**Kick-off: SCARA robot inspection cell**

Our customers make small flat parts. Their inspectors now lay each part under an optical measuring instrument by hand. They want a self-contained cell in which a four-axis SCARA arm loads the instrument and sorts the parts into passed and failed.

**Volume and cost:** 40 cells a year. Aim for 25,000 dollars each in parts and labour. We build arm and instrument ourselves, and must be able to replace any motor, reducer or optic singly.

**Parts:** discs 22 to 24 mm across, 4 mm thick, up to 0.1 kg. At least 8 per load, 20 s or less per part.

**Measuring:** field 100 x 80 mm, repeatable to 0.01 mm. Inspectors also lay gauges of up to 3 kg on the window by hand.

**Arm:** customers will fit their own grippers. Allow 3 kg at the wrist, 83 N of upward thrust on it, and at least 125 mm of vertical travel.

**Place:**
- Dry inspection room, 15 to 35 °C.
- With the arm folded, at most 900 x 900 mm in plan with everything that hangs on the cell (mains cord aside), and 1,800 mm high.
- At most 180 kg. It is rolled to its place and levelled there. Drilling the floor is not allowed.
- Parts are loaded standing, between 850 and 1,150 mm above the floor.

**Supplies:** 220 V, 50 Hz, at most 3,000 W; compressed air at 0.5 to 0.6 MPa.

**Display:** our standard touch monitor, with VESA 75 holes.

**Safety:** emergency stop to IEC 60204-1. The site guards the arm's swing with its own light curtain or gate, which must be able to stop the cell.

Processes and suppliers are open.

The designer's answer:

**Getting a part under the lens**

The hard spot is the gap between part and optics. A telecentric lens with a 100 x 80 mm field is 150 mm across and works at 120 mm. With its ring light, it leaves about 101 mm above the part. If the quill itself came over the window, the head would have to rise over 230 mm from focus to clear the arm's tower. So I put the suction cup on a flat bar, 193 mm from the quill. The head is 118 mm wide from its axis and the forearm's nose has a radius of 54 mm, together 172 mm. At the set-down pose the two pass with about 14 mm between them.

The cup comes in 34 mm above its set-down height. The bar's hose then stands 26 mm higher than the ring light in focus, so something must move. With as much clearance again, a lifting stage would have to sink 52 mm, but there are only 44 mm between the window's glass and the backlight. The head moves instead: 75 mm of stroke, of which 52 mm lie between focus and clear. The window then stays still. It is a bridge on its own posts, 3 mm above the instrument's stage, and its top at 1,002 mm is nearly level with the tray at 998 mm. A 3 kg gauge bends its 3 mm glass by 30 N x 86 mm / 4, about 5 MPa over an 86 mm strip. It is glued in: lying loose it weighs 0.8 N, and the cup's 18 N would lift it out.

Fingers would have little to hold: a 4 mm part stands 1 mm out of its 3 mm pocket. Suction at 0.8 bar on a 17 mm circle gives 18 N against 1 N of weight. The tray has thirty 25 mm pockets: ten to load, ten for passed parts, ten for failed ones.

**An arm that must not tip the cabinet**

The window lies 488 mm from the shoulder. Links of 225 and 175 mm plus the bar reach it with the elbow still bent. A 155 mm riser sets the cup at window height, 38 mm below the top of a 150 mm stroke.

A 24 mm part has 0.5 mm of room all round in its pocket. A planetary reducer with 5 arcminutes of play would lose 0.45 mm at the farthest pocket, 307 mm from the shoulder, before the elbow adds its own. Both joints therefore get 50:1 strain-wave units, size 20 and size 17, with crossed roller bearings.

The drives could turn both joints at 720 deg/s, but the floor may not be drilled. I have the controller's safety function hold them to 240 deg/s and 750 deg/s². I estimate 152 N m of tilting moment against 320 N m that hold the cell down with its wheels swivelled inward. That is still to be tested. A 90 degree move then takes 0.7 s, which 20 s per part allows.

- **Shoulder:** stretched out with 3 kg, I take 1.3 kg m² about it with the motor's rotor, and 0.4 more from the elbow's ramp. 13.1 rad/s² x 1.7 is about 22 N m, against 25 rated and 56 peak. With the elbow bent and both joints at speed I estimate 29 N m for a moment, which the peak rating covers. The 400 W motor gives 1.27 x 50 = 63.5 N m before losses, so the reducer is the limit.
- **Elbow:** about 9 N m in the same case, against 16 rated.
- **Lift:** a 100 W motor drives the nut of a hollow 16 mm ball screw spline, lead 16, by a 36:44 belt. 0.32 N m x 44/36 x 2π/0.016 m is 154 N before losses; I rate it at 120 N. Quill, tool and payload weigh about 35 N, and the thrust is 83 N. A brake holds the nut when power fails. The roll axis has none, so the quill could still screw itself down through the nut: 35 N x 0.016 m / 2π is 0.09 N m, which friction in the roll drive must hold. That is to be tested. A hand may be under the gripper, so before release the roll motor must get a holding brake like the lift's. That need is missed so far: the brake makes the motor 30 mm longer, and it would end 1 mm above the underside of the forearm's user plate, from which the lamp hangs 10 mm down among the leads. How plate, cover, conduit and leads can rise to make room has to be worked out.
- **Roll:** the same motor needs 10.8:1. One belt from 16 teeth would need a pulley of 165 mm, wider than the forearm, so there are two stages, 16:54 and 20:64. At the peak of 5.2 N m the second belt pulls 170 N. A 9 mm belt is rated at just that; the 15 mm one bears 290 N.

**Instrument**

Bed, column, gussets and carriage are milled 6061 plate, dowelled where the optical axis depends on them. The rails lie against shoulders milled in one set-up. A stepper with a brake turns a 12 mm screw, lead 4, rated at 500 N; the head weighs under 20 kg, so less than 200 N. Peel shims aim the backlight along the lens.

**What forty a year allows**

The cost aim rules out die-casting tools for base, first arm and forearm. They are A356 sand castings with 1.5° of draft and 2.5 mm of stock where they are milled. Most covers are printed in PA12, which needs no mould. The frame is sawn 40 mm aluminium profile with clamping anchors. A welded frame would need a jig, and milling where the table lies. Doors and walls are laser-cut, folded DC01; the table is 15 mm 6061 plate.

The head cover and the instrument's back cover are moulded ABS, 3.5 mm thick. At this volume that is dear: I estimate 680 and 510 dollars each with their tools. They are the first place to look for savings.

I buy motors, reducers, spline, guides, lens, camera, backlight, controller, PLC and casters.

**Leads that move**

Nine leads and the vacuum tube run from the base to the forearm in one conduit. Those to the focusing head hang in a loop of 50 mm radius, over eight diameters of the thickest. The leads to the side door's breaker and fan are clamped on both sides of its hinge. The 230 V units on the rear wall stand under a screwed cover.

The stop button opens two channels of a safety relay, which drops two contactors in series. The site's guard has its own socket on the same relay.

**Building and servicing**

Frame, floor, electrics and table come first, then riser, base and first arm. Forearm and instrument are built aside and set on as units. The forearm cover is threaded over the conduit while its base end is still free; for service it lifts and hangs there. The shoulder motor comes out upward, only after first arm and reducer.

**Check against the brief**

- Cost: not costed; parts and labour must be summed against the 25,000 dollars before release. Sand castings, printed covers and sawn profile serve the aim; the two moulded covers work against it.
- Single replacement: met for motors, reducers, lens, camera and backlight, though the shoulder motor and the focus motor sit deep and take the most work. Missed for the glasses of window and stage and for the ring light's diffuser: they are glued in and change with the parts that hold them. Before release, screwed retainers that let gauges still lie flat on the window must take the place of the glue. How they fit into bridge, stage and ring light has to be worked out.
- Parts and load: met, ten per load. The roll axis allows 0.18 kg at the cup. Sorting: not shown. A 24 mm part that lay against its pocket's wall is carried 0.5 mm off centre, which is all the room the next pocket has. How the arm corrects this by the picture has to be worked out.
- 20 s per part: to be tested. The head's two strokes take 3.5 s at 30 mm/s, and I expect about 10 s in all.
- Field: met in width, about 84 mm. In length not shown: 100.5 mm is nominal, and the lens's maker must confirm a magnification of 0.0844 at most. Repeatability of 0.01 mm: to be tested. It is a quarter of a pixel, and arm and instrument share one table, so the arm must stand still during the picture.
- 3 kg gauge on the window: met, about 5 MPa, or 9 under a point foot, against some 15 MPa allowed in annealed glass for a day's load.
- Wrist: 3 kg and 83 N met by the drives' ratings, 120 N for the lift. The first reducer's bearing has still to be checked for 83 N x 0.4 m, about 33 N m. Customers' grippers: met, they clamp on the 16 mm quill. Travel met, 150 mm against 125, but the whole of it is free only beside the tray. The 3 kg hold at the quill, not out at the cup.
- Plan: met, about 782 x 739 mm, within 900 x 900, with pendant, grilles and gland, arm folded. Stretched out with its tool bar, the arm can swing about 470 mm past the right side and 500 mm past the back, so the guard must stand clear of that.
- Height: met, 1,607 of 1,800 mm with the head at its top.
- Mass: met, about 159 of 180 kg by my sum of the pieces.
- Rolling and levelling: met, by four levelling casters.
- No drilling: to be tested. It rests on the limited speed and my estimate of the tilting moment; full arm speed would need anchors.
- Loading height: met, 998 mm, between 850 and 1,150.
- Power: met, 1,500 W for the controller and about 270 W for the 24 V supply, of 3,000 W. Air: met, by a 0.6 MPa filter regulator.
- Monitor: met, VESA 75.
- Emergency stop and guard input: built in; conformity to be tested. A sure hold of the quill after a stop: missed, for want of the roll motor's brake.
- 15 to 35 °C: to be tested, above all the cabinet with its one 92 mm fan and the ring light's board. The cabinet's heat has yet to be summed against the fan's flow. The instrument's aluminium button panel is held by its three buttons alone, without glue, since its printed cover grows far more with warmth: 78 mm x 20 K x 0.00008, about 0.12 mm between two buttons, where their holes leave 0.3 mm.

Two changes named above are not yet in the model: it still has no brake on the roll motor nor room for one, and glued-in glasses and diffuser without screwed retainers.

design.py (build123d, millimetres) builds the pieces and their assembly, and ends with product, the parts list, where each made piece names the folder of its shop programs. Its other words: bodies: what moves as one, the first standing still; joins: how the copies of a body hold; joints: a tree, each at 0 in the pose drawn; after: joints that move first; holds_by: the pair that keeps a setting, or hand, or load; stops: copies that meet at the end of a range; couples: gears, screws, belts and cables; cables: drawn only; order: each copy with the way it comes from, and how far; show: about six seconds of the product at work; carries: the load of its use; yearly: how many are made in a year; spec: the ratings, loads, sizes and flows of such a product; drives: what moves each axis; tools: tool points with their payload; unit: two parts of one bought reducer or screw. Part 1 of 6:

FILE: design.py
"""SCARA measuring cell: profile cabinet, four-axis arm, one-touch measuring instrument, tray and console."""

from functools import cache, partial
from math import acos, atan2, copysign, cos, degrees, dist, hypot, pi, radians, sin, tan

from build123d import *


# ---------------------------------------------------------------- Features
ADD, CUT, KEEP = Mode.ADD, Mode.SUBTRACT, Mode.INTERSECT
CENTRE = [(0, 0)]
PITCH = {3: 0.5, 4: 0.7, 5: 0.8, 6: 1, 8: 1.25, 10: 1.5}  # ISO 261 coarse
TAP_DRILL = {3: 2.5, 4: 3.3, 5: 4.2, 6: 5, 8: 6.8, 10: 8.5}
CLEARANCE = {3: 3.4, 4: 4.5, 5: 5.5, 6: 6.6, 8: 9}  # ISO 273 medium
COUNTERBORE = {3: 6, 4: 8, 5: 9.5, 6: 11, 8: 14.5}  # for ISO 4762 heads
SUNK_HEAD = 2.24  # ISO 10642 head over thread diameter
LEAD_IN = 0.5
EDGE_BREAK = 0.3  # on cut edges that a hand meets
PRESS_FIT, SLIP_FIT = -0.02, 0.02  # reamed holes over their dowels
WAYS = {"+x": (1, 0, 0), "-x": (-1, 0, 0), "+y": (0, 1, 0), "-y": (0, -1, 0), "+z": (0, 0, 1), "-z": (0, 0, -1)}


def level(axis, at):
    """The sketch plane across an axis; its two coordinates are the other two, in the order x, y, z."""
    return {"x": Plane.YZ.offset(at), "y": Plane.XZ.offset(-at), "z": Plane.XY.offset(at)}[axis]


def point(spot, at, axis="z"):
    return level(axis, at).from_local_coords(tuple(spot))


def grid(us, vs):
    return [(u, v) for u in us for v in vs]


def pair(half, middle=0):
    return (middle - half, middle + half)


def polar(radius, angle, about=(0, 0)):
    return (about[0] + radius * cos(radians(angle)), about[1] + radius * sin(radians(angle)))


def circle_of(count, diameter, start=0, about=(0, 0)):
    return [polar(diameter / 2, start + k * 360 / count, about) for k in range(count)]


def outline(points):
    """A polygon; a third number rounds that corner."""
    with BuildSketch() as sketch:
        Polygon(*[p[:2] for p in points], align=None)
        for p in points:
            if len(p) > 2:
                fillet(sketch.vertices().sort_by_distance((p[0], p[1], 0))[0], p[2])
    return sketch.sketch


def oblong(u0, u1, v0, v1, radius=0):
    with BuildSketch() as sketch:
        with Locations(((u0 + u1) / 2, (v0 + v1) / 2)):
            if radius:
                RectangleRounded(abs(u1 - u0), abs(v1 - v0), radius)
            else:
                Rectangle(abs(u1 - u0), abs(v1 - v0))
    return sketch.sketch


def discs(diameter, spots=CENTRE):
    with BuildSketch() as sketch:
        with Locations(*spots):
            Circle(diameter / 2)
    return sketch.sketch


def hexagon(across_flats):
    return outline(circle_of(6, across_flats / cos(radians(30))))


def wrap(circles, grow=0):
    """The outline of a band drawn anticlockwise round circles (x, y, radius)."""
    ends = circles[1:] + circles[:1]
    normals = [degrees(atan2(b[1] - a[1], b[0] - a[0]) - acos((a[2] - b[2]) / dist(a[:2], b[:2]))) for a, b in zip(circles, ends)]
    with BuildSketch() as sketch:
        with BuildLine():
            for k, (a, b) in enumerate(zip(circles, ends)):
                CenterArc(a[:2], a[2] + grow, normals[k - 1], (normals[k] - normals[k - 1]) % 360)
                Line(polar(a[2] + grow, normals[k], a), polar(b[2] + grow, normals[k], b))
        make_face()
    return sketch.sketch


def prism(sketch, start, end, axis="z", mode=ADD, taper=0):
    """Extrudes a sketch along an axis, from one coordinate to another."""
    extrude(level(axis, start) * sketch, abs(end - start), dir=WAYS[("+" if end > start else "-") + axis], taper=taper, mode=mode)


def block(x0, x1, y0, y1, z0, z1, radius=0, mode=ADD):
    prism(oblong(x0, x1, y0, y1, radius), z0, z1, mode=mode)


def drum(diameter, start, end, spots=CENTRE, axis="z", mode=ADD):
    prism(discs(diameter, spots), start, end, axis, mode)


def holes(diameter, start, end, spots=CENTRE, axis="z"):
    drum(diameter, start, end, spots, axis, CUT)


def cones(d_start, d_end, start, end, spots=CENTRE, axis="z", mode=ADD):
    way = WAYS[("+" if end > start else "-") + axis]
    add([Solid.make_cone(d_start / 2, d_end / 2, abs(end - start), Plane(point(s, start, axis), z_dir=way)) for s in spots], mode=mode)


def turned(profile, spot=(0, 0), mode=ADD):
    """Revolves (radius, z) points about an upright axis."""
    revolve(Plane((*spot, 0), x_dir=(1, 0, 0), z_dir=(0, -1, 0)) * outline(profile), Axis((*spot, 0), (0, 0, 1)), mode=mode)


def tapped(m, face, end, spots=CENTRE, axis="z"):
    """A blind thread; its drill runs on by three pitches."""
    holes(m, face, end, spots, axis)
    holes(TAP_DRILL[m], end, end + copysign(3 * PITCH[m], end - face), spots, axis)


def counterbored(m, face, seat, far, spots=CENTRE, axis="z"):
    holes(COUNTERBORE[m], face, seat, spots, axis)
    holes(CLEARANCE[m], seat, far, spots, axis)


def countersunk(m, face, far, spots=CENTRE, axis="z"):
    head = SUNK_HEAD * m
    holes(CLEARANCE[m], face, far, spots, axis)
    cones(head, CLEARANCE[m], face, face + copysign((head - CLEARANCE[m]) / 2, far - face), spots, axis, CUT)


def seat(diameter, face, end, spots=CENTRE, axis="z"):
    """A fitted bore with its lead-in."""
    holes(diameter, face, end, spots, axis)
    cones(diameter + 2 * LEAD_IN, diameter, face, face + copysign(LEAD_IN, end - face), spots, axis, CUT)


def brushed(edges, edge_break):
    """Breaks a sheet's cut edges; with 0 they stay as the laser leaves them."""
    if edge_break:
        chamfer(edges, edge_break)


def inset(points, by, closed=True):
    """The corners of a line that runs anticlockwise, moved to its left."""
    moved = []
    for k, p in enumerate(points):
        sides = [(points[k - 1], p)] * (closed or k > 0) + [(p, points[(k + 1) % len(points)])] * (closed or k < len(points) - 1)
        normals = [Vector(a[1] - b[1], b[0] - a[0]).normalized() for a, b in sides]
        mitre = (normals[0] + normals[-1]) * (by / (1 + normals[0].dot(normals[-1])))
        moved.append((p[0] + mitre.X, p[1] + mitre.Y))
    return moved


def flanged(corners, t, legs, plane=Plane.XY, relief=0.5):
    """Sheet t thick with outside corners given anticlockwise; each edge with a leg is bent up square, inside radius t."""
    flat = inset(corners, 2 * t)
    extrude(plane * outline(flat), t, dir=plane.z_dir)
    for k, leg in enumerate(legs):
        if leg:
            a, b = Vector(flat[k]), Vector(flat[(k + 1) % len(flat)])
            along = (b - a).normalized()
            edge = Plane(a + along * relief, x_dir=(along.Y, -along.X, 0), z_dir=-along)
            with BuildSketch() as section:
                with BuildLine():
                    RadiusArc((0, 0), (2 * t, 2 * t), -2 * t)
                    Polyline((2 * t, 2 * t), (2 * t, leg), (t, leg), (t, 2 * t))
                    RadiusArc((t, 2 * t), (0, t), t)
                    Line((0, t), (0, 0))
                make_face()
            placed = Plane(plane.location * edge.location)
            extrude(placed * section.sketch, (b - a).length - 2 * relief, dir=-placed.z_dir)


def box_corners(width, height):
    return [(-width / 2, -height / 2), (width / 2, -height / 2), (width / 2, height / 2), (-width / 2, height / 2)]


# ---------------------------------------------------------------- Parts list
PIECES, MAKERS, PLACES, CARRIER = {}, {}, {}, {}
FASTENED_BY = {}  # the nuts or screws that a piece shares with others: their name, and which of the copies
ALU, ALU_SHEET, PROFILE_ALU, CAST_ALU, SHEET_STEEL = "aluminium 6061-T6", "aluminium 5052-H32", "aluminium 6063-T6", "aluminium A356", "steel DC01"
SHELL_WHITE, BRIGHT = "#f2f3f1 plastic", "zinc steel"
WHITE, BLACK, DARK, CLEAR_ANODISED, BLACK_ANODISED = "#f2f3f1 paint", "black plastic", "#26272b paint", "aluminium", "#17181a anodised aluminium"


def enter(name, maker, places, body, facts):
    """Adds copies to a line of the list."""
    places, before = places if isinstance(places, list) else [places], PLACES.get(name, [])
    PIECES[name], MAKERS[name], PLACES[name] = facts, maker, before + places
    CARRIER[name] = CARRIER.get(name, []) + ([body] * len(places) if isinstance(body, str) else body)
    return name, range(len(before), len(PLACES[name]))


def made(name, maker, material, finish, places, body="frame", **facts):
    enter(name, maker, places, body, {"folder": name.lower().replace(" ", "_"), "material": material, "finish": finish, **facts})


def bought(name, maker, what, finish, grams, places, body="frame", **facts):
    return enter(name, maker, places, body, {"bought": what, "finish": finish, "grams": grams, **facts})


def standard(name, what, places, body="frame", **facts):
    return enter(name, partial(make_standard, what), places, body, {"bought": what, **facts})


def facing(frame, spots, at, way="+z"):
    """Places in a frame whose own z looks along a way: the heads of screws, the backs of nuts."""
    frames = frame if isinstance(frame, list) else [frame]
    across = (0, 1, 0) if way[1] == "x" else (1, 0, 0)
    return [f * Plane(point(s, at, way[1]), x_dir=across, z_dir=WAYS[way]).location for f in frames for s in spots]


def threads(m, start, end, spots=CENTRE, axis="z", male=False, pitch=None):
    return [{"male": male, "d": m, "pitch": pitch or PITCH[m], "from": list(point(s, start, axis)), "to": list(point(s, end, axis))} for s in spots]


def copies(name):
    piece = MAKERS[name]()
    return [place * piece for place in PLACES[name]]


# ---------------------------------------------------------------- Standard parts
# Screws, set screws and nuts on the arm, the tool and the focus drive are set with medium threadlocker.
CAP_HEAD = {3: 5.5, 4: 7, 5: 8.5, 6: 10, 8: 13, 10: 16}  # ISO 4762
HEX_KEY = {3: 2.5, 4: 3, 5: 4, 6: 5, 8: 6, 10: 8}
CLINCH = {3: (4.2, 6.3, 1.5), 4: (5.4, 7.9, 2), 5: (6.4, 8.7, 2), 6: (8.7, 11, 4)}  # shank, body, height
STANDOFF = {3: 4.2, 5: 7.1}
THIN_NUT = {6: (10, 3.2), 8: (13, 4), 10: (16, 5)}  # ISO 4035


@cache
def make_standard(what):
    kind, size = what.split()
    m, length = [*map(float, size.lstrip("M").split("x")), 0][:2]
    with BuildPart() as part:
        if kind in ("ISO4762", "ISO7380", "ISO10642", "ISO4026"):
            tip = [(0, -length), (0.39 * m, -length), (m / 2, 0.11 * m - length)]
            if kind == "ISO4762":
                head, top = [(m / 2, 0), (CAP_HEAD[m] / 2, 0), (CAP_HEAD[m] / 2, 0.9 * m), (0.45 * CAP_HEAD[m], m)], m
            elif kind == "ISO7380":
                rim = 5.25 if m == 6 else 0.95 * m
                head, top = [(m / 2, 0), (rim, 0), (rim, 0.08 * m), (0.9 * rim, 0.22 * m), (0.42 * m, 0.55 * m)], 0.55 * m
            elif kind == "ISO10642":
                head, top = [(m / 2, m * (1 - SUNK_HEAD) / 2), (SUNK_HEAD * m / 2, 0)], 0
            else:
                head, top = [(m / 2, 0)], 0
            turned([*tip, *head, (0, top)])
            prism(hexagon(HEX_KEY[m] if kind == "ISO4762" else 0.55 * m), top, top - 0.45 * m, mode=CUT)
        elif kind == "ISO4035":
            prism(hexagon(THIN_NUT[m][0]), 0, THIN_NUT[m][1])
            holes(m, 0, THIN_NUT[m][1])
        elif kind == "CLINCH":
            shank, body, height = CLINCH[m]
            turned([(m / 2, -0.9), (shank / 2, -0.9), (shank / 2, 0), (body / 2, 0), (body / 2, height), (m / 2, height)])
        elif kind == "STANDOFF":
            turned(ring(m, STANDOFF[m], 0, length))
        elif kind == "INSERT":
            turned(ring(m, m + 1, -length, 0))
        elif kind == "ISO2338":
            turned([(0, 0), (0.4 * m, 0), (m / 2, 0.1 * m), (m / 2, length - 0.1 * m), (0.4 * m, length), (0, length)])
        elif kind == "ORING":
            Torus((m + length) / 2, length / 2)
    return part.part


def ring(bore, outside, z0, z1):
    return [(bore / 2, z0), (outside / 2, z0), (outside / 2, z1), (bore / 2, z1)]


def make_sleeve(bore, outside, length):
    with BuildPart() as part:
        turned(ring(bore, outside, 0, length))
    return part.part


def make_ring_nut(thread, across_flats, height):
    with BuildPart() as part:
        prism(hexagon(across_flats), 0, height)
        holes(thread, 0, height)
    return part.part


def make_bulkhead(thread, length, head, bore=0, flats=0):
    """A part that screws through a panel at z = 0; head is its outline above the panel, (diameter, z) upward, and its first step may have spanner flats."""
    with BuildPart() as part:
        turned([(bore / 2, -length), (thread / 2, -length), (thread / 2, 0), *[(d / 2, z) for d, z in head], (bore / 2, head[-1][1])])
        if flats:
            prism(discs(2 * flats) - hexagon(flats), 0, head[1][1], mode=CUT)
    return part.part


def make_angled(thread, length, head, bore, flats, turn, outlet, mouth):
    """A panel part with an outlet that stands on a turned place; mouth is the outlet's socket, (diameter, z of its floor)."""
    with BuildPart() as spout:
        turned([(0, outlet[0][1]), *[(d / 2, z) for d, z in outlet], (0, outlet[-1][1])])
    with BuildPart() as passage:
        drum(bore, 0, mouth[1])
        drum(mouth[0], mouth[1], outlet[-1][1])
    with BuildPart() as part:
        add(make_bulkhead(thread, length, head, flats=flats))
        add(turn * spout.part)
        add(turn * passage.part, mode=CUT)
        holes(bore, -length, turn.position.Z + 6)
    return part.part


def bulkhead(name, what, finish, grams, thread, length, head, places, panel, body="frame", bore=0, pitch=1, nut=4, angled=(), flats=0):
    """Enters a panel part together with its ring nut."""
    bought(name, partial(make_angled if angled else make_bulkhead, thread, length, head, bore, flats, *angled), what, finish, grams, places, body, threads=threads(thread, 0, -length, male=True, pitch=pitch))
    FASTENED_BY[name] = bought(f"Ring nut M{thread}", partial(make_ring_nut, thread, thread + 4, nut), f"ring nut M{thread}x{pitch}", "nickel", round(thread / 5),
                               [p * Pos(0, 0, -panel) * Rot(180, 0, 0) for p in places], body, threads=threads(thread, 0, nut, pitch=pitch))


def make_grommet(hole, panel, leads=()):
    """With leads, (diameter, place) each, a slit web shuts it and grips them."""
    with BuildPart() as part:
        turned([(hole / 2 - 2, -panel - 2.5), (hole / 2 - 0.5, -panel - 2.5), (hole / 2 + 0.8, -panel), (hole / 2, -panel), (hole / 2, 0), (hole / 2 + 3, 0), (hole / 2 + 2, 1.5), (hole / 2 - 2, 1.5)])
        if leads:
            drum(hole - 2, -6, 1.5)
            for diameter, spot in leads:
                holes(diameter, -6, 1.5, [spot])
    return part.part


LEAD_GRIP, CLAMP_HALF_T, CLAMP_WIDTH, CLIP_REACH, CLIP_T = 0.4, 7, 16, 12, 2  # drawn shut, a clamp or clip is so much narrower than its lead


def make_clamp_half(leads, m, screws):
    """It meets the other half at z = 0; the leads, (diameter, x) each, run along y."""
    end = max(x for _, x in leads + [(m, screws[-1][0])]) + CLAMP_WIDTH / 2
    with BuildPart() as part:
        block(*pair(end), *pair(CLAMP_WIDTH / 2), -CLAMP_HALF_T, 0, 2)
        holes(CLEARANCE[m], -CLAMP_HALF_T, 0, screws)
        for diameter, x in leads:
            holes(diameter - LEAD_GRIP, *pair(CLAMP_WIDTH / 2), [(x, 0)], "y")
    return part.part


def split_clamp(name, leads, m, length, screws, place, body="frame"):
    """Enters both halves and their screws."""
    bought(name, partial(make_clamp_half, leads, m, screws), f"half of a screwed strain-relief clamp for {len(leads)} leads", BLACK, 10, [place, place * Rot(180, 0, 0)], body, material="PA6-GF30")
    standard(name + " screw", f"ISO7380 M{m}x{length}", facing(place, screws, CLAMP_HALF_T), body)


def clip_eye(diameter):
    return CLIP_REACH, diameter / 2 + 1.2


def make_clip(diameter):
    """A band round one lead, which runs along y."""
    with BuildPart() as part:
        block(-6, CLIP_REACH, -6, 6, 0, CLIP_T)
        drum(diameter + 2, -6, 6, [clip_eye(diameter)], "y")
        holes(diameter - LEAD_GRIP, -6, 6, [clip_eye(diameter)], "y")
        holes(CLEARANCE[5], 0, CLIP_T)
    return part.part


def clips(name, diameter, places, body="frame"):
    bought(name, partial(make_clip, diameter), f"cushioned steel P-clip for a lead of {diameter}", "zinc steel", 4, places, body)
    FASTENED_BY[name] = standard("Clip screw", "ISO7380 M5x8", facing(places, CENTRE, CLIP_T), body)


PILLAR = {3: (5.5, 6, 7), 5: (8, 6, 12), 6: (10, 10, 16)}  # across flats, stud, depth of thread


def make_pillar(m, length):
    flats, stud, depth = PILLAR[m]
    with BuildPart() as part:
        prism(hexagon(flats), 0, length)
        drum(m, -stud, 0)
        holes(m, length - depth, length)
    return part.part


def pillars(name, m, length, finish, grams, places, body="frame"):
    _, stud, depth = PILLAR[m]
    bought(name, partial(make_pillar, m, length), f"hexagon pillar M{m} x {length}, male and female", finish, grams, places, body, threads=threads(m, 0, -stud, male=True) + threads(m, length, length - depth))


# ---------------------------------------------------------------- Cabinet frame
CABINET = 700  # square in plan
PROFILE = 40  # 40 x 40, slot 8
SLOT_MOUTH, SLOT_LIP, SLOT_ROOM, SLOT_FLOOR, PROFILE_BORE = 8.2, 3, 20, 12, 6.8
CASTER_HEIGHT, CASTER_PLATE_T, POST_LENGTH, TABLE_T = 100, 10, 630, 15
FRAME_FOOT = CASTER_HEIGHT + CASTER_PLATE_T
FRAME_TOP = FRAME_FOOT + POST_LENGTH
TABLE_TOP = FRAME_TOP + TABLE_T
BAY, BAY_HEIGHT = CABINET - 2 * PROFILE, POST_LENGTH - 2 * PROFILE
BAY_MIDDLE, FLOOR_LEVEL = FRAME_FOOT + POST_LENGTH / 2, FRAME_FOOT + PROFILE
SLOT = PROFILE / 2  # a slot's distance from the edge
POST_X = CABINET / 2 - SLOT
ANCHOR_SCREW_AT, ANCHOR_PIN, ANCHOR_SEAT, POST_TAP = 20, 6.6, 1.5, 22
WORLD = Location()
SIDES = [Pos(0, CABINET / 2) * Rot(0, 0, 90 * k) * Pos(0, -CABINET / 2) for k in range(4)]
RIGHT, BACK, LEFT = SIDES[1:]


def profile_section():
    lip, floor = SLOT - SLOT_LIP, SLOT - SLOT_FLOOR
    half = [(SLOT_MOUTH / 2, SLOT), (SLOT_MOUTH / 2, lip), (SLOT_ROOM / 2, lip), (SLOT_ROOM / 2, lip - 4.2), (floor - 2.8, floor)]
    with BuildSketch() as section:
        RectangleRounded(PROFILE, PROFILE, 1.5)
        with PolarLocations(0, 4):
            Polygon(*half[::-1], *[(-u, v) for u, v in half], align=None, mode=CUT)
        with GridLocations(30, 30, 2, 2):
            RectangleRounded(5.6, 5.6, 1, mode=CUT)  # corner voids
        Circle(PROFILE_BORE / 2, mode=CUT)
    return section.sketch


def make_post():
    with BuildPart() as part:
        prism(profile_section(), 0, POST_LENGTH)
        holes(8, POST_LENGTH, POST_LENGTH - POST_TAP)
    return part.part


def make_rail(length=BAY):
    with BuildPart() as part:
        prism(profile_section(), 0, length)
        holes(5, SLOT_FLOOR - SLOT, 0, grid([0], (ANCHOR_SCREW_AT, length - ANCHOR_SCREW_AT)), "y")
    return part.part


def make_mullion():
    return make_rail(BAY_HEIGHT)


def make_anchor():
    """T-head in the other profile's slot, pin in this one's bore."""
    with BuildPart() as part:
        drum(ANCHOR_PIN, -SLOT_LIP, ANCHOR_SCREW_AT + 10)
        block(-5, 5, -9, 9, -SLOT_LIP - 4, -SLOT_LIP, 1)
        holes(5.1, -ANCHOR_PIN, -ANCHOR_SEAT, [(0, ANCHOR_SCREW_AT)], "y")
    return part.part


def make_slot_nut():
    with BuildPart() as part:
        drum(7.8, -1, -SLOT_LIP)
        block(-8, 8, -3.9, 3.9, -SLOT_LIP - 4, -SLOT_LIP, 1)
        holes(6, 0, -SLOT_FLOOR)
    return part.part


def slot_nuts(name, places):
    bought(name, make_slot_nut, "hammer nut M6 for slot 8", "zinc steel", 4, places, threads=threads(6, -1, -SLOT_LIP - 4))


made("Post", make_post, PROFILE_ALU, CLEAR_ANODISED, [side * Pos(-POST_X, SLOT, FRAME_FOOT) for side in SIDES])
made("Rail", make_rail, PROFILE_ALU, CLEAR_ANODISED, [side * Pos(-BAY / 2, SLOT, z) * Rot(0, 90, 0) for z in (FRAME_FOOT + SLOT, FRAME_TOP - SLOT) for side in SIDES])
made("Mullion", make_mullion, PROFILE_ALU, CLEAR_ANODISED, Pos(0, SLOT, FLOOR_LEVEL))
RAIL_ENDS = [end for at, length in [*[(p, BAY) for p in PLACES["Rail"]], (PLACES["Mullion"][0], BAY_HEIGHT)] for end in (at, at * Pos(0, 0, length) * Rot(0, 180, 0))]
bought("Anchor", make_anchor, "profile anchor connector, clamping, slot 8", "zinc steel", 15, RAIL_ENDS)
standard("Anchor screw", "ISO4026 M5x10", facing(RAIL_ENDS, [(0, ANCHOR_SCREW_AT)], -ANCHOR_SEAT - 10, "-y"), finish=BRIGHT)

# ---------------------------------------------------------------- Levelling casters
CASTER_PLATE, CASTER_TOP_T, WHEEL_D, WHEEL_AT, PAD_AT = 90, 4, 63, 35, -22
CASTER_BOLTS = grid(pair(35), pair(35))  # 70 x 70, size 80 caster
CASTER_INSET = 47
CASTER_PLATE_SCREWS = [(SLOT - CASTER_INSET, 15), (15, SLOT - CASTER_INSET)]
CASTER_SWIVEL = (-28, 82, 100, 90)
CASTER_CORNERS = [side * Pos(CASTER_INSET - CABINET / 2, CASTER_INSET, CASTER_HEIGHT) for side in SIDES]
CASTERS = [Pos(corner.position.X, corner.position.Y) * Rot(0, 0, swivel) for corner, swivel in zip(CASTER_CORNERS, CASTER_SWIVEL)]
CASTER_NECK, THUMBWHEEL_Z = CASTER_HEIGHT - CASTER_TOP_T, 62


def make_caster_plate():
    with BuildPart() as part:
        block(*pair(CASTER_PLATE / 2), *pair(CASTER_PLATE / 2), 0, CASTER_PLATE_T, 3)
        holes(8, 0, CASTER_PLATE_T, CASTER_BOLTS)
        countersunk(6, 0, CASTER_PLATE_T, CASTER_PLATE_SCREWS)
    return part.part


def make_caster_top():
    with BuildPart() as part:
        block(*pair(CASTER_PLATE / 2), *pair(CASTER_PLATE / 2), -CASTER_TOP_T, 0, 6)
        holes(CLEARANCE[8], -CASTER_TOP_T, 0, CASTER_BOLTS)
    return part.part


def make_caster_body():
    with BuildPart() as part:
        rows = [(14, -13, 41, 18, 37), (38, -13, 42, 20, 38), (76, -3, 38, 6, 35), (CASTER_NECK, -1, 35, 1, 35)]  # z, pad end and its radius, wheel end and its radius
        loft([level("z", z) * wrap([(a, 0, ra), (b, 0, rb)]) for z, a, ra, b, rb in rows], ruled=True)
        drum(30, -37, 37, [(WHEEL_AT, 28)], "y")
        prism(oblong(2, 80, 0, 70), -17, 17, "y", CUT)
        holes(58, 0, THUMBWHEEL_Z + 10, [(PAD_AT, 0)])
        prism(oblong(-33, 33, 36, THUMBWHEEL_Z + 10, 9), PAD_AT, -70, "x", CUT)
        holes(10, -37, 37, [(WHEEL_AT, WHEEL_D / 2)], "y")
    return part.part


def make_caster_wheel():
    with BuildPart() as part:
        drum(WHEEL_D, -15, 15, [(WHEEL_AT, WHEEL_D / 2)], "y")
        fillet(part.edges().filter_by(GeomType.CIRCLE), 4)
        drum(10, -36, 36, [(WHEEL_AT, WHEEL_D / 2)], "y")
    return part.part


def make_caster_pad():
    with BuildPart() as part:
        turned([(0, 8), (24, 8), (24, 44), (20, 50), (8, 52), (8, THUMBWHEEL_Z + 10), (0, THUMBWHEEL_Z + 10)], (PAD_AT, 0))
    return part.part


def make_caster_thumbwheel():
    with BuildPart() as part:
        turned(ring(16, 47, THUMBWHEEL_Z, THUMBWHEEL_Z + 9), (PAD_AT, 0))
        holes(8, THUMBWHEEL_Z, THUMBWHEEL_Z + 9, circle_of(8, 48, 0, (PAD_AT, 0)))
    return part.part


CASTER = "levelling caster size 80, 500 kg"
made("Caster plate", make_caster_plate, ALU, CLEAR_ANODISED, CASTER_CORNERS)
standard("Caster plate screw", "ISO10642 M6x20", facing(CASTER_CORNERS, CASTER_PLATE_SCREWS, 0, "-z"))
slot_nuts("Caster plate nut", [c * Pos(*spot, CASTER_PLATE_T) * Rot(180, 0, turn) for c in CASTER_CORNERS for spot, turn in zip(CASTER_PLATE_SCREWS, (0, 90))])
bought("Caster top", make_caster_top, CASTER, "blackened steel", 240, CASTER_CORNERS)
bought("Caster body", make_caster_body, CASTER, "#dcdccb paint", 520, CASTERS)
bought("Caster wheel", make_caster_wheel, CASTER, BLACK, 140, CASTERS)
bought("Caster pad", make_caster_pad, CASTER, BLACK, 200, CASTERS)
bought("Caster thumbwheel", make_caster_thumbwheel, CASTER, "#d81e1e plastic", 20, CASTERS)
standard("Caster bolt", "ISO4762 M8x12", facing(CASTER_CORNERS, CASTER_BOLTS, -CASTER_TOP_T, "-z"), finish=BRIGHT)

# ---------------------------------------------------------------- Doors and panels
PANEL_T, DOOR_GAP, DOOR_LEG, PANEL_LEG, FLOOR_T = 1.5, 2, 12, 30, 2
UPRIGHT = Plane((0, 0, 0), x_dir=(-1, 0, 0), z_dir=(0, 1, 0))  # a panel's outer face; its legs point to +y
PAN = BAY - 0.8
DOOR_HEIGHT = BAY_HEIGHT - 2 * DOOR_GAP
DOOR_WIDTH = (BAY - PROFILE) / 2 - 2 * DOOR_GAP
DOOR_X = (BAY + PROFILE) / 4
HINGE_Z, HINGE_HOLES_Z, HINGE_LEAF, HINGE_HEIGHT, HINGE_T, HINGE_RIB, KNUCKLE = pair(197), pair(17), 31, 60, 5, 2, 12
DOOR_HINGE_Z = [z + hole for z in HINGE_Z for hole in HINGE_HOLES_Z]
PULL_INSET, PULL_CUT = 41, (34, 94)
POCKET, POCKET_Z, POCKET_DEPTH = (234, 212), -45, 80
BREAKER_AT, BREAKER_WINDOW, BREAKER_SCREWS_Z, BREAKER_SHROUD = (-154, 156), (72, 83), pair(48), 58
FAN_AT, INLET_AT, FAN_SIZE, FAN_DEPTH, GRILLE, GRILLE_DEPTH = (107, 160), (0, -140), 92, 25, 118, 12
GRILLE_DOME, GRILLE_RISE, GRILLE_HUB, LOUVRE_PITCH, LOUVRE_SLOT, GRILLE_SPOKE = 110, 4, 28, 6, 4, 2.5
FAN_SCREWS = grid(pair(41.25), pair(41.25))  # 92 mm fan
PANEL_SCREWS_Z, FLOOR_SCREWS_X = pair(255), pair(200)
MOUNTING_PLATE, MOUNTING_Z, MOUNTING_STANDOFF, MOUNTING_T = (600, 490), 25, 10, 2
MOUNTING_SCREWS = grid(pair(238), pair(165, MOUNTING_Z))
MAINS_GLAND_AT, EARTH_STUD_AT, FLOOR_EARTH_AT, FRAME_EARTH_X = (-140, -247), (-220, -247), (80, 250), 100
REGULATOR_Z, REGULATOR_SCREWS = 20, grid(pair(12), [20])
POCKET_PORTS, REGULATOR_PORT = [(70, REGULATOR_Z)], 40
DOOR_EARTH_AT = (95, -10)
HOLSTER_AT, HOLSTER_SCREWS, HOLSTER_T = (0, 130), grid(pair(134), (-70, 5)), 3
PENDANT_SOCKET_AT, GUARD_SOCKET_AT = (-200, 20), (-200, -40)


def shifted(spots, by):
    return [(u + by[0], v + by[1]) for u, v in spots]


def window(size, at=(0, 0), radius=1):
    return oblong(*pair(size[0] / 2, at[0]), *pair(size[1] / 2, at[1]), radius)


def fan_opening(at):
    holes(FAN_SIZE - 4, 0, PANEL_T, [at], "y")
    holes(CLEARANCE[4], 0, PANEL_T, shifted(FAN_SCREWS, at), "y")


def door_pan(width):
    """Hinged on its +x edge."""
    flanged(box_corners(width, DOOR_HEIGHT), PANEL_T, [DOOR_LEG] * 4, UPRIGHT)
    holes(CLINCH[6][0], 0, PANEL_T, grid([width / 2 + DOOR_GAP - SLOT], DOOR_HINGE_Z), "y")
    prism(window(PULL_CUT, (PULL_INSET - width / 2, 0)), 0, PANEL_T, "y", CUT)


def make_front_door():
    with BuildPart() as part:
        door_pan(DOOR_WIDTH)
    return part.part


def make_side_door(edge_break=EDGE_BREAK):
    with BuildPart() as part:
        door_pan(BAY - 2 * DOOR_GAP)
        for opening in (window([size - 2 * PANEL_T for size in POCKET], (0, POCKET_Z)), window(BREAKER_WINDOW, BREAKER_AT)):
            prism(opening, 0, PANEL_T, "y", CUT)
            brushed(part.edges(Select.LAST).group_by(Axis.Y)[0], edge_break)
        holes(CLEARANCE[3], 0, PANEL_T, shifted(grid([0], BREAKER_SCREWS_Z), BREAKER_AT), "y")
        fan_opening(FAN_AT)
    return part.part


def make_door_pocket():
    with BuildPart() as part:
        flanged(box_corners(*POCKET), PANEL_T, [POCKET_DEPTH] * 4)
        holes(CLEARANCE[4], 0, PANEL_T, REGULATOR_SCREWS)
        holes(12.2, 0, PANEL_T, POCKET_PORTS)
        holes(CLINCH[5][0], 0, PANEL_T, [DOOR_EARTH_AT])
    return part.part


def wall_pan():
    flanged(box_corners(PAN, DOOR_HEIGHT), PANEL_T, [DOOR_LEG, PANEL_LEG] * 2, UPRIGHT)
    holes(CLEARANCE[6], -BAY / 2, BAY / 2, grid([SLOT], PANEL_SCREWS_Z), "x")


def make_left_panel():
    with BuildPart() as part:
        wall_pan()
        fan_opening(INLET_AT)
        holes(CLINCH[5][0], 0, PANEL_T, [EARTH_STUD_AT] + shifted(HOLSTER_SCREWS, HOLSTER_AT), "y")
        holes(23.3, 0, PANEL_T, [PENDANT_SOCKET_AT], "y")
        holes(12.2, 0, PANEL_T, [GUARD_SOCKET_AT], "y")
    return part.part


def make_rear_panel():
    with BuildPart() as part:
        wall_pan()
        holes(STANDOFF[5], 0, PANEL_T, MOUNTING_SCREWS, "y")
        holes(20.2, 0, PANEL_T, [MAINS_GLAND_AT], "y")
        holes(CLINCH[5][0], 0, PANEL_T, [EARTH_STUD_AT], "y")
    return part.part


def hinge_leaf(side):
    prism(oblong(side * (KNUCKLE / 2 + 0.3), side * HINGE_LEAF, *pair(HINGE_HEIGHT / 2), 2), 0, -HINGE_T, "y")
    for z in pair(HINGE_HEIGHT / 2 - HINGE_RIB):
        prism(oblong(side * 10, side * (HINGE_LEAF - 1), *pair(HINGE_RIB / 2, z)), -HINGE_T, -HINGE_T - HINGE_RIB, "y")
    holes(CLEARANCE[6], 0, -HINGE_T, grid([side * SLOT], HINGE_HOLES_Z), "y")


def knuckle(side, z0, z1):
    drum(KNUCKLE, z0, z1, [(0, -KNUCKLE / 2)])
    block(0, side * (KNUCKLE / 2 + 3), -HINGE_T, 0, z0, z1)


def make_hinge_frame_leaf():
    with BuildPart() as part:
        hinge_leaf(1)
        knuckle(1, 20, HINGE_HEIGHT / 2)
        knuckle(1, -HINGE_HEIGHT / 2, -20)
        drum(6, -20, 20, [(0, -KNUCKLE / 2)])
    return part.part


def make_hinge_door_leaf():
    with BuildPart() as part:
        hinge_leaf(-1)
        knuckle(-1, -19.9, 19.9)
        holes(6.1, -20, 20, [(0, -KNUCKLE / 2)])
    return part.part


def make_pull():
    half_w, half_h = PULL_CUT[0] / 2, PULL_CUT[1] / 2
    with BuildPart() as part:
        block(*pair(half_w + 4), -2, 0, *pair(half_h - 2))
        prism(window(PULL_CUT), 0, 16, "y")
        for side in (-1, 1):
            prism(outline([(side * half_w, PANEL_T), (side * (half_w + 0.5), PANEL_T), (side * half_w, PANEL_T + 4)]), -15, 15)
        block(-half_w + 1.2, half_w - 1.2, 0, 14.5, *pair(half_h - 2), mode=CUT)
        block(-half_w + 9, half_w - 1.2, -2, 0, *pair(half_h - 2), mode=CUT)
    return part.part


def make_pull_cap():
    with BuildPart() as part:
        prism(window((PULL_CUT[0] + 8, 6), radius=1), -3, 0, "y")
    return part.part


def make_catch():
    """Sits over the slot of a profile, whose face is z = 0; the plain door stop has the same body"""
    with BuildPart() as part:
        prism(outline([(PANEL_T, -18), (14, -18), (14, -3), (29, -3), (29, 0), (13, 0), (13, -6), (PANEL_T, -6)]), -14, 14, "x")
        block(*pair(PROFILE / 2), 13, 29, -3, 0)
        holes(CLEARANCE[6], -3, 0, [(0, SLOT)])
    return part.part


def make_breaker():
    with BuildPart() as part:
        prism(window([size - 1 for size in BREAKER_WINDOW]), 0.5, 66, "y")
        prism(window((BREAKER_WINDOW[0] - 1, 106)), PANEL_T, 8, "y")
        prism(window((BREAKER_WINDOW[0] - 1, 2 * BREAKER_SHROUD)), 12, 60, "y")  # terminal shrouds
        holes(3, PANEL_T, 8, grid([0], BREAKER_SCREWS_Z), "y")
    return part.part


def make_breaker_handle():
    with BuildPart() as part:
        prism(window((58, 46), (-4, -2)), -1, 0.5, "y")
        prism(outline([(-1, -16), (-1, 10), (-7, 8), (-7, 2)]), -20, 12, "x")
    return part.part


def make_fan():
    """Frame and rotor in one"""
    with BuildPart() as part:
        block(*pair(FAN_SIZE / 2), *pair(FAN_SIZE / 2), 0, FAN_DEPTH, 5)
        turned(ring(34, FAN_SIZE - 4, 0, FAN_DEPTH), mode=CUT)
        for angle in range(0, 360, 72):
            prism(outline([polar(15, angle), polar(45, angle + 15), polar(45, angle + 45), polar(15, angle + 40)]), 10, 13)
        holes(CLEARANCE[4], 0, FAN_DEPTH, FAN_SCREWS)
    return part.part


def make_grille():
    with BuildPart() as part:
        block(*pair(GRILLE / 2), *pair(GRILLE / 2), 0, GRILLE_DEPTH, 5)
        chamfer(part.edges().group_by(Axis.Z)[-1], 2)
        cones(GRILLE_DOME, GRILLE_HUB, GRILLE_DEPTH, GRILLE_DEPTH + GRILLE_RISE)
        holes(GRILLE_DOME - 8, 0, GRILLE_DEPTH - 2)
        with BuildSketch(mode=Mode.PRIVATE) as louvres:
            for radius in range(GRILLE_DOME // 2 - 5, GRILLE_HUB // 2 + LOUVRE_SLOT, -LOUVRE_PITCH):
                Circle(radius)
                Circle(radius - LOUVRE_SLOT, mode=CUT)
            with PolarLocations(0, 4, angular_range=180):
                Rectangle(GRILLE, GRILLE_SPOKE, mode=CUT)
        prism(louvres.sketch, 0, GRILLE_DEPTH + GRILLE_RISE, mode=CUT)
        block(6 - GRILLE / 2, 18 - GRILLE / 2, -GRILLE / 2, 4 - GRILLE / 2, 0, 6, mode=CUT)  # the notch by which it is prised off its mat
        holes(4, 0, 10, FAN_SCREWS)
    return part.part


def make_regulator():
    """Stands out from the pocket's back wall along z, upright along y."""
    with BuildPart() as part:
        block(-20, 20, -20, 20, 0, 66, 4)
        drum(36, 20, 56, [(0, 53)], "y")
        fillet(part.edges().group_by(Axis.Y)[-1], 8)
        drum(26, -20, -70, [(0, 24)], "y")  # filter bowl
        drum(12, -32, 32, [(0, REGULATOR_PORT)], "x")
        holes(6.2, -32, 32, [(0, REGULATOR_PORT)], "x")
        drum(42, 66, 76)
        holes(34, 74, 76)
        holes(4, 0, 10, shifted(REGULATOR_SCREWS, (0, -REGULATOR_Z)))
    return part.part


def make_dial():
    with BuildPart() as part:
        drum(34, 74, 76)
    return part.part


DOORS = ["left door", "right door", "side door"]
DOOR_FRAMES = [Pos(-DOOR_X, 0, BAY_MIDDLE) * Rot(0, 180, 0), Pos(DOOR_X, 0, BAY_MIDDLE), RIGHT * Pos(0, 0, BAY_MIDDLE)]
DOOR_WIDTHS = [DOOR_WIDTH, DOOR_WIDTH, BAY - 2 * DOOR_GAP]
SIDE_DOOR = DOOR_FRAMES[2]
HINGES = [door * Pos(width / 2 + DOOR_GAP, 0, z) for door, width in zip(DOOR_FRAMES, DOOR_WIDTHS) for z in HINGE_Z]
PULLS = [door * Pos(PULL_INSET - width / 2) for door, width in zip(DOOR_FRAMES, DOOR_WIDTHS)]
CATCHES = [door * Pos(-width / 2 - DOOR_GAP) * Rot(0, -90, 0) for door, width in zip(DOOR_FRAMES, DOOR_WIDTHS)]  # behind the pulls
DOOR_STOPS = [door * Pos(PROFILE / 2 + 5 - width / 2) * Rot(turn, 0, turn) * Pos(0, 0, BAY_HEIGHT / 2) for door, width in zip(DOOR_FRAMES, DOOR_WIDTHS) for turn in (0, 180)]  # at both free corners
WALLS = REAR_WALL, LEFT_WALL = [side * Pos(0, 0, BAY_MIDDLE) for side in (BACK, LEFT)]
POCKET_FRAME = facing(SIDE_DOOR, [(0, POCKET_Z)], PANEL_T + POCKET_DEPTH, "-y")[0]
REGULATOR = POCKET_FRAME * Pos(0, REGULATOR_Z, PANEL_T)
BREAKER = SIDE_DOOR * Pos(BREAKER_AT[0], 0, BREAKER_AT[1])


def on_doors(each):
    return [door for door in DOORS for _ in range(each)]


made("Front door", make_front_door, SHEET_STEEL, "#eef3f8 paint", DOOR_FRAMES[:2], DOORS[:2])
made("Side door", make_side_door, SHEET_STEEL, "#eef3f8 paint", SIDE_DOOR, "side door")
made("Door pocket", make_door_pocket, SHEET_STEEL, "#eef3f8 paint", POCKET_FRAME, "side door")
made("Rear panel", make_rear_panel, SHEET_STEEL, "#eef3f8 paint", REAR_WALL)
made("Left panel", make_left_panel, SHEET_STEEL, "#eef3f8 paint", LEFT_WALL)
standard("Panel screw", "ISO7380 M6x10", [p for x, way in ((PAN / 2 - PANEL_T, "-x"), (PANEL_T - PAN / 2, "+x")) for p in facing(WALLS, grid([SLOT], PANEL_SCREWS_Z), x, way)])
slot_nuts("Panel nut", [p * Pos(0, 0, (PAN - BAY) / 2 - PANEL_T) for p in PLACES["Panel screw"]])
bought("Hinge frame leaf", make_hinge_frame_leaf, "butt hinge 60 x 62, zinc", "chrome", 55, HINGES)
bought("Hinge door leaf", make_hinge_door_leaf, "butt hinge 60 x 62, zinc", "chrome", 55, HINGES, on_doors(2))
standard("Hinge frame screw", "ISO7380 M6x12", facing(HINGES, grid([SLOT], HINGE_HOLES_Z), -HINGE_T, "-y"), finish=BRIGHT)
slot_nuts("Hinge nut", facing(HINGES, grid([SLOT], HINGE_HOLES_Z), 0, "-y"))
standard("Hinge door screw", "ISO7380 M6x16", facing(HINGES, grid([-SLOT], HINGE_HOLES_Z), -HINGE_T, "-y"), on_doors(4), finish=BRIGHT)
standard("Door clinch nut", "CLINCH M6", facing(HINGES, grid([-SLOT], HINGE_HOLES_Z), PANEL_T, "+y"), on_doors(4))
bought("Pull", make_pull, "snap-in flush pull 102 x 42", CLEAR_ANODISED, 40, PULLS, DOORS)
bought("Pull cap", make_pull_cap, "snap-in flush pull 102 x 42", BLACK, 1, [p * Pos(0, 0, z) for p in PULLS for z in pair(PULL_CUT[1] / 2 + 1)], on_doors(2))
bought("Catch", make_catch, "magnetic catch 40 N", BLACK, 25, CATCHES)
bought("Door stop", make_catch, "door stop for slot 8", BLACK, 12, DOOR_STOPS)
standard("Catch screw", "ISO7380 M6x10", facing(CATCHES + DOOR_STOPS, [(0, SLOT)], -3, "-z"))
slot_nuts("Catch nut", [c * Pos(0, SLOT) * Rot(180, 0, 90) for c in CATCHES + DOOR_STOPS])
MAIN_SWITCH = "main switch, two-pole circuit breaker 230 V 16 A with 30 mA residual-current trip and screwed terminal shrouds"
bought("Breaker", make_breaker, MAIN_SWITCH, "#e4e4e0 plastic", 290, BREAKER, "side door", threads=threads(3, PANEL_T, 8, grid([0], BREAKER_SCREWS_Z), "y"))
bought("Breaker handle", make_breaker_handle, MAIN_SWITCH, "#a01818 plastic", 10, BREAKER, "side door")
standard("Breaker screw", "ISO7380 M3x8", facing(BREAKER, grid([0], BREAKER_SCREWS_Z), 0, "-y"), "side door", finish=BRIGHT)
bought("Fan", make_fan, "fan 92 x 25, 24 V 3 W", BLACK, 100, facing(SIDE_DOOR, [FAN_AT], PANEL_T, "+y"), "side door")
bought("Grille", make_grille, "filter grille for 92 mm fan", "#ecebe6 plastic", 70, facing(SIDE_DOOR, [FAN_AT], 0, "-y") + facing(LEFT_WALL, [INLET_AT], 0, "-y"), ["side door", "frame"], threads=threads(4, 0, 10, FAN_SCREWS))
standard("Fan screw", "ISO4762 M4x35", facing(SIDE_DOOR, shifted(FAN_SCREWS, FAN_AT), PANEL_T + FAN_DEPTH, "+y"), "side door")
standard("Inlet screw", "ISO7380 M4x10", facing(LEFT_WALL, shifted(FAN_SCREWS, INLET_AT), PANEL_T, "+y"))
AIR_UNIT = "filter regulator G1/4 with gauge, 0.6 MPa"
bought("Regulator", make_regulator, AIR_UNIT, BLACK, 260, REGULATOR, "side door", threads=threads(4, 0, 10, shifted(REGULATOR_SCREWS, (0, -REGULATOR_Z))))
bought("Regulator dial", make_dial, AIR_UNIT, "#c8dcf5 plastic", 3, REGULATOR, "side door")
standard("Regulator screw", "ISO7380 M4x10", facing(POCKET_FRAME, REGULATOR_SCREWS, 0, "-z"), "side door")
PUSH_IN = [(14, 0), (14, 5), (12, 5), (12, 12), (9, 12), (9, 15)]
bulkhead("Pocket union", "push-in bulkhead union for 6 mm tube", "nickel", 18, 12, 12, PUSH_IN, facing(POCKET_FRAME, POCKET_PORTS, PANEL_T), PANEL_T, "side door", bore=6.2)

# ---------------------------------------------------------------- Electrics in the cabinet
CONTROLLER, CONTROLLER_AT = (330, 260, 140), (-105, -70)
COMPUTER, COMPUTER_AT = (160, 220, 70), (175, -70)
FLOOR_FRAME = Pos(0, CABINET / 2, FLOOR_LEVEL)
CONTROLLER_EARTH_AT, FLOOR_CLIPS, FLOOR_LEAD_X = (145, 60), (100, -230), 292  # the front doors' earth leads are clipped along both edges of the floor
BACKPLANE = facing(WORLD, CENTRE, CABINET - MOUNTING_STANDOFF - MOUNTING_T, "-y")[0]  # the mounting plate's face: x as in the cell, y up from the floor, z out of it
DIN_RAIL_Z, DIN_RAIL_LENGTH, DIN_WIDTH, DIN_HEIGHT, DIN_SCREWS_X = (330, 545), 460, 35, 7.5, (-210, 0, 210)  # EN 60715 top hat
DIN_RAILS = facing(BACKPLANE, grid([0], DIN_RAIL_Z), 0)
DIN_UNITS = {  # what it is, width, height, depth, grams, finish, rail, place along it
    "Mains terminals": ("terminal block set L N PE, 230 V 20 A", 50, 56, 42, 120, "grey plastic", 1, 160),
    "Mains filter": ("mains filter 230 V 16 A with earth terminal", 45, 80, 60, 350, "zinc steel", 1, 110),
    "Contactor": ("contactor 230 V 18 A with mirror contact, coil 24 V", 45, 78, 84, 350, "#dcdcdc plastic", 1, 60),
    "Second contactor": ("contactor 230 V 18 A with mirror contact, coil 24 V", 45, 78, 84, 350, "#dcdcdc plastic", 1, 10),
    "Power supply": ("power supply 230 V to 24 V 240 W with earth terminal", 62, 110, 112, 950, "aluminium", 1, -54),
    "Safety relay": ("two-channel safety relay 24 V for stop and guard, with monitored reset, feedback loop and four contacts", 45, 100, 112, 300, "yellow plastic", 1, -125),
    "Low voltage terminals": ("fused terminal block set 24 V 10 A", 70, 56, 42, 150, "grey plastic", 1, -195),
    "Vacuum ejector": ("vacuum ejector with latching valve 24 V and vacuum switch", 32, 96, 80, 230, "#d8d8d8 plastic", 0, -160),
    "Earth bar": ("earth terminal bar, 18 ways, with a foot that bonds its rail", 70, 50, 40, 160, "#7fb520 plastic", 0, 90),
    "PLC": ("PLC 24 V, 16 inputs, 16 outputs, Modbus TCP", 130, 90, 75, 450, "#3a3d42 plastic", 0, -20),
    "Network switch": ("Ethernet switch, 5 ports, 24 V", 30, 100, 75, 200, "#2b4a7a paint", 0, -120),
}
TERMINAL_PITCH, TERMINAL_TIERS = 7, (25, 9, 17)  # neighbouring leads enter at different heights over the rail
MAINS_UNITS = ("Mains terminals", "Mains filter", "Contactor", "Second contactor", "Power supply")
MAINS_COVER, MAINS_COVER_X, MAINS_COVER_GAP, MAINS_PILLAR, COVER_EARTH_AT = (296, 160), 52, DIN_HEIGHT + 1, 150, (52, 55)  # no gap or slot passes a 12 mm finger
MAINS_PILLARS = grid((-18, 190), pair(56))  # from the middle of the upper rail

MAINS_SLOTS = grid((-60, 20, 100, 140, 180), [-1]) + grid((20, 60, 100), [1])  # place along the rail; lower or upper leg
MAINS_SLOT, MAINS_SLOT_DEPTH, EDGE_TRIM, EDGE_TRIM_GRIP = 17, 34, 3, 0.1  # the rubber stands so far off each cut edge, and laps the sheet as far
DUCT_WIDTH, DUCT_HEIGHT, DUCT_WALL, DUCT_LID_T, DUCT_SLOT, DUCT_PITCH = 50, 80, 2, 1.5, 11, 20
DUCT_Z, DUCT_X, DUCT_LENGTH, DUCT_SCREWS = (235, 425, 665), -20, 460, grid((-200, 0, 200), [0])  # under, between and over the rails
DUCTS = facing(BACKPLANE, grid([DUCT_X], DUCT_Z), 0)
UPRIGHT_AT, UPRIGHT_LENGTH = (DUCT_X - (DUCT_LENGTH + DUCT_WIDTH) / 2, (DUCT_Z[0] + DUCT_Z[-1]) / 2), DUCT_Z[-1] - DUCT_Z[0] + DUCT_WIDTH  # it joins their left ends
UPRIGHT_DUCT = BACKPLANE * Pos(*UPRIGHT_AT) * Rot(0, 0, 90)
PLATE_DUCT_SCREWS = [(DUCT_X + along, z) for z in DUCT_Z for along, _ in DUCT_SCREWS] + [(UPRIGHT_AT[0], UPRIGHT_AT[1] + along) for along, _ in DUCT_SCREWS]
# What crosses the side door's hinge is clamped on the mounting plate and on the door, and hangs between the two in a loop twice as long as the open door asks
DOOR_LEADS, DOOR_CLAMP_SCREWS = list(zip((7, 4, 7, 6, 4), range(-18, 19, 9))), grid(pair(30), [0])  # switched mains, fan, mains feed, air and earth: diameter and place in the clamps
PLATE_CLAMP_AT, PLATE_CLAMP_PILLAR, DOOR_CLAMP_AT, DOOR_LOOP_Z = (250, 370), 30, (220, -25), 250
DOOR_CLIPS_X, DOOR_CLIPS_Z, DOOR_STUD, DOOR_STUD_THREAD = (130, -70), (84, 235), 12, 8  # both mains leads are clipped on their way to the breaker


def ear_screws(size):
    return grid(pair(size[0] / 2 - 20), pair(size[1] / 2 + 9))


FLOOR_UNIT_SCREWS = shifted(ear_screws(CONTROLLER), CONTROLLER_AT) + shifted(ear_screws(COMPUTER), COMPUTER_AT)
FLOOR_CLIP_SCREWS = grid(pair(FLOOR_LEAD_X - CLIP_REACH), FLOOR_CLIPS)


def make_floor(edge_break=EDGE_BREAK):
    with BuildPart() as part:
        flanged(box_corners(PAN, PAN), FLOOR_T, [PANEL_LEG] * 4, Plane((0, 0, 0), x_dir=(1, 0, 0), z_dir=(0, 0, -1)))
        brushed(part.edges().group_by(Axis.Z)[0].group_by(SortBy.LENGTH)[-1], edge_break)
        holes(CLEARANCE[6], -BAY / 2, BAY / 2, grid(FLOOR_SCREWS_X, [-SLOT]), "x")
        holes(CLINCH[5][0], -FLOOR_T, 0, FLOOR_UNIT_SCREWS + FLOOR_CLIP_SCREWS + [FLOOR_EARTH_AT])
    return part.part


def make_mounting_plate():
    with BuildPart() as part:
        prism(window(MOUNTING_PLATE, (0, BAY_MIDDLE + MOUNTING_Z), 4), -MOUNTING_T, 0)
        holes(CLEARANCE[5], -MOUNTING_T, 0, shifted(MOUNTING_SCREWS, (0, BAY_MIDDLE)))
        holes(CLINCH[4][0], -MOUNTING_T, 0, grid(DIN_SCREWS_X, DIN_RAIL_Z) + PLATE_DUCT_SCREWS)
        holes(CLINCH[5][0], -MOUNTING_T, 0, shifted(MAINS_PILLARS, (0, DIN_RAIL_Z[1])) + shifted(DOOR_CLAMP_SCREWS, PLATE_CLAMP_AT))
    return part.part


def mains_slot(grow=0):
    """Round at its end, and open toward +y."""
    with BuildSketch() as slot:
        Circle(MAINS_SLOT / 2 + grow)
        add(oblong(*pair(MAINS_SLOT / 2 + grow), 0, MAINS_SLOT_DEPTH))
    return slot.sketch


def make_mains_cover():
    """Only a tool takes it off the 230 V units. Its face is z = 0; the leads leave by slots in its lower and upper leg."""
    leg, half = MAINS_PILLAR + PANEL_T - MAINS_COVER_GAP, MAINS_COVER[1] / 2
    with BuildPart() as part:
        flanged(box_corners(*MAINS_COVER), PANEL_T, [leg] * 4)
        for x, side in MAINS_SLOTS:
            prism(Pos(x - MAINS_COVER_X, leg - MAINS_SLOT_DEPTH) * mains_slot(), -side * half, -side * (half - PANEL_T), "y", CUT)
        for x in range(-24, 25, 12):  # vents of the power supply
            block(*pair(2, DIN_UNITS["Power supply"][-1] - MAINS_COVER_X + x), -60, 20, 0, PANEL_T, 1, CUT)
        holes(CLEARANCE[5], 0, PANEL_T, shifted(MAINS_PILLARS, (-MAINS_COVER_X, 0)))
        holes(CLINCH[5][0], 0, PANEL_T, [COVER_EARTH_AT])
    return part.part


def make_edge_trim():
    """Lines a slot of the mains cover, whose sheet lies about z = 0."""
    with BuildPart() as part:
        prism(mains_slot(EDGE_TRIM), *pair(PANEL_T / 2 + 1.5))
        prism(mains_slot(EDGE_TRIM) - mains_slot(), *pair(PANEL_T / 2 - EDGE_TRIM_GRIP), mode=CUT)
        prism(mains_slot(-EDGE_TRIM), *pair(PANEL_T / 2 + 1.5), mode=CUT)
    return part.part


def both_halves(half):
    return outline(half + [(-u, v) for u, v in half[::-1]])


def make_duct(length, height, screws, windows=()):
    """Runs along x, with slots in both walls; at each window the fingers on -y are broken out for another duct."""
    side, top = DUCT_WIDTH / 2, height - DUCT_LID_T
    inside, count = side - DUCT_WALL, (length - DUCT_PITCH) // (2 * DUCT_PITCH)
    with BuildPart() as part:
        prism(both_halves([(side, 0), (side, top), (inside - 0.6, top), (inside - 0.6, top - 3), (inside, top - 3), (inside, DUCT_WALL)]), *pair(length / 2), "x")
        prism(Sketch([oblong(*pair(DUCT_SLOT / 2, k * DUCT_PITCH), 6, top) for k in range(-count, count + 1)]), *pair(side), "y", CUT)
        for x in windows:
            block(*pair(side, x), -side, 0, DUCT_WALL, top, mode=CUT)
        holes(CLEARANCE[4], 0, DUCT_WALL, screws)
    return part.part


def make_duct_lid(length, height):
    """Two barbed lips catch under the beads of the duct's fingers."""
    side, top = DUCT_WIDTH / 2, height - DUCT_LID_T
    lip = side - DUCT_WALL - 0.6
    with BuildPart() as part:
        prism(both_halves([(lip - 1.2, top), (lip - 1.2, top - 6), (lip, top - 6), (lip + 0.5, top - 3), (lip, top - 3), (lip, top), (side, top), (side, height)]), *pair(length / 2), "x")
    return part.part


def ducts(name, length, height, screws, places, windows=()):
    bought(name, partial(make_duct, length, height, screws, windows), f"slotted wiring duct {DUCT_WIDTH} x {height}, {length} long", "grey plastic", round(length * (DUCT_WIDTH + height) / 400), places, material="PVC")
    bought(name + " lid", partial(make_duct_lid, length, height), f"lid for a wiring duct {DUCT_WIDTH} wide, {length} long", "grey plastic", round(length / 8), places, material="PVC")
    FASTENED_BY[name] = standard("Duct screw", "ISO7380 M4x10", facing(places, screws, DUCT_WALL))


def make_door_stud():
    with BuildPart() as part:
        turned([(0, 0), (4.5, 0), (4.5, 1), (4, 1), (4, DOOR_STUD), (0, DOOR_STUD)])
        holes(5, DOOR_STUD - DOOR_STUD_THREAD, DOOR_STUD)
    return part.part


def make_din_rail():
    half = [(13.5, 0), (13.5, DIN_HEIGHT - 1), (DIN_WIDTH / 2, DIN_HEIGHT - 1), (DIN_WIDTH / 2, DIN_HEIGHT), (12.5, DIN_HEIGHT), (12.5, 1)]
    with BuildPart() as part:
        prism(both_halves(half), *pair(DIN_RAIL_LENGTH / 2), "x")
        holes(CLEARANCE[4], 0, 1, grid(DIN_SCREWS_X, [0]))
    return part.part


def make_din_unit(width, height, depth):
    """Stands on the rail's face at z = 0; two spring claws reach behind the rail's lips."""
    last = (width - 8) // (2 * TERMINAL_PITCH) * TERMINAL_PITCH
    with BuildPart() as part:
        block(*pair(width / 2), *pair(height / 2), 0, depth, 1)
        for side in (-1, 1):
            block(*pair(width / 2), side * (height / 2 - 12), side * height / 2, 0.7 * depth, depth, mode=CUT)
            holes(3.5, 0.7 * depth - 3, 0.7 * depth, grid(range(-last, last + 1, TERMINAL_PITCH), [side * (height / 2 - 6)]))
            lip = DIN_WIDTH / 2
            prism(outline([(side * u, v) for u, v in [(lip, 0), (lip, -1), (lip - 0.6, -1), (lip, -4), (lip + 1.2, -4), (lip + 1.2, 0)]]), *pair(width / 2 - 2), "x")
    return part.part


def make_floor_unit(size):
    """A cased unit with screw ears, cooling ribs on top and a row of sockets at the back."""
    width, depth, height = size
    with BuildPart() as part:
        block(*pair(width / 2), *pair(depth / 2), 0, height, 3)
        block(*pair(width / 2), *pair(depth / 2 + 18), 0, 2, 3)
        holes(CLEARANCE[5], 0, 2, ear_screws(size))
        for x in range(15 - width // 2, width // 2 - 10, 20):
            block(x - 3, x + 3, *pair(depth / 2 - 15), height - 4, height, mode=CUT)
        drum(20, depth / 2, depth / 2 + 12, grid(range(20 - width // 2, width // 2 - 15, 30), [height - 25]), "y")
    return part.part


def make_controller():
    with BuildPart() as part:
        add(make_floor_unit(CONTROLLER))
        holes(5, CONTROLLER[1] / 2, CONTROLLER[1] / 2 - 10, [CONTROLLER_EARTH_AT], "y")
    return part.part


def make_plug():
    """Lies on the floor; its cord leaves toward -y."""
    with BuildPart() as part:
        prism(window((36, 36), (0, 18), 12), 0, 40, "y")
        drum(4.8, 40, 59, circle_of(3, 20, 90, (0, 18)), "y")
    return part.part


def make_pendant():
    with BuildPart() as part:
        block(-120, 120, -85, 85, 0, 45, 25)
        fillet(part.edges().group_by(Axis.Z)[-1], 8)
        block(-85, 65, -50, 50, 43, 45, 3, CUT)
        drum(28, 45, 62, [(90, 50)])
    return part.part


def make_holster():
    with BuildPart() as part:
        block(*pair(HOLSTER_SCREWS[-1][0] + 8), -88, 20, 0, HOLSTER_T, 4)
        block(-124, 124, -88, -52, 0, 52, 3)
        block(-121, 121, -85, 0, HOLSTER_T, 49, mode=CUT)
        holes(CLEARANCE[5], 0, HOLSTER_T, HOLSTER_SCREWS)
    return part.part


made("Floor", make_floor, SHEET_STEEL, "#eef3f8 paint", FLOOR_FRAME)
standard("Floor screw", "ISO7380 M6x10", [p for x, way in ((PAN / 2 - FLOOR_T, "-x"), (FLOOR_T - PAN / 2, "+x")) for p in facing(FLOOR_FRAME, grid(FLOOR_SCREWS_X, [-SLOT]), x, way)])
slot_nuts("Floor nut", [p * Pos(0, 0, (PAN - BAY) / 2 - FLOOR_T) * Rot(0, 0, 90) for p in PLACES["Floor screw"]])
standard("Floor clinch nut", "CLINCH M5", facing(FLOOR_FRAME, FLOOR_UNIT_SCREWS + FLOOR_CLIP_SCREWS, -FLOOR_T, "-z"))
clips("Floor clip", 4, [FLOOR_FRAME * Pos(x, y) * Rot(0, 0, 180 * (x < 0)) for x, y in FLOOR_CLIP_SCREWS])
bought("Controller", make_controller, "robot controller with four servo drives, safely limited speed and earth terminal, 230 V 1500 W", "#33363b paint", 8000, FLOOR_FRAME * Pos(*CONTROLLER_AT),
       threads=threads(5, CONTROLLER[1] / 2, CONTROLLER[1] / 2 - 10, [CONTROLLER_EARTH_AT], "y"))
bought("Computer", partial(make_floor_unit, COMPUTER), "fanless industrial computer 24 V 60 W", "#22252a paint", 2600, FLOOR_FRAME * Pos(*COMPUTER_AT))
standard("Unit screw", "ISO7380 M5x8", facing(FLOOR_FRAME, FLOOR_UNIT_SCREWS, 2))
HOLSTER = facing(LEFT_WALL, [HOLSTER_AT], 0, "-y")[0]
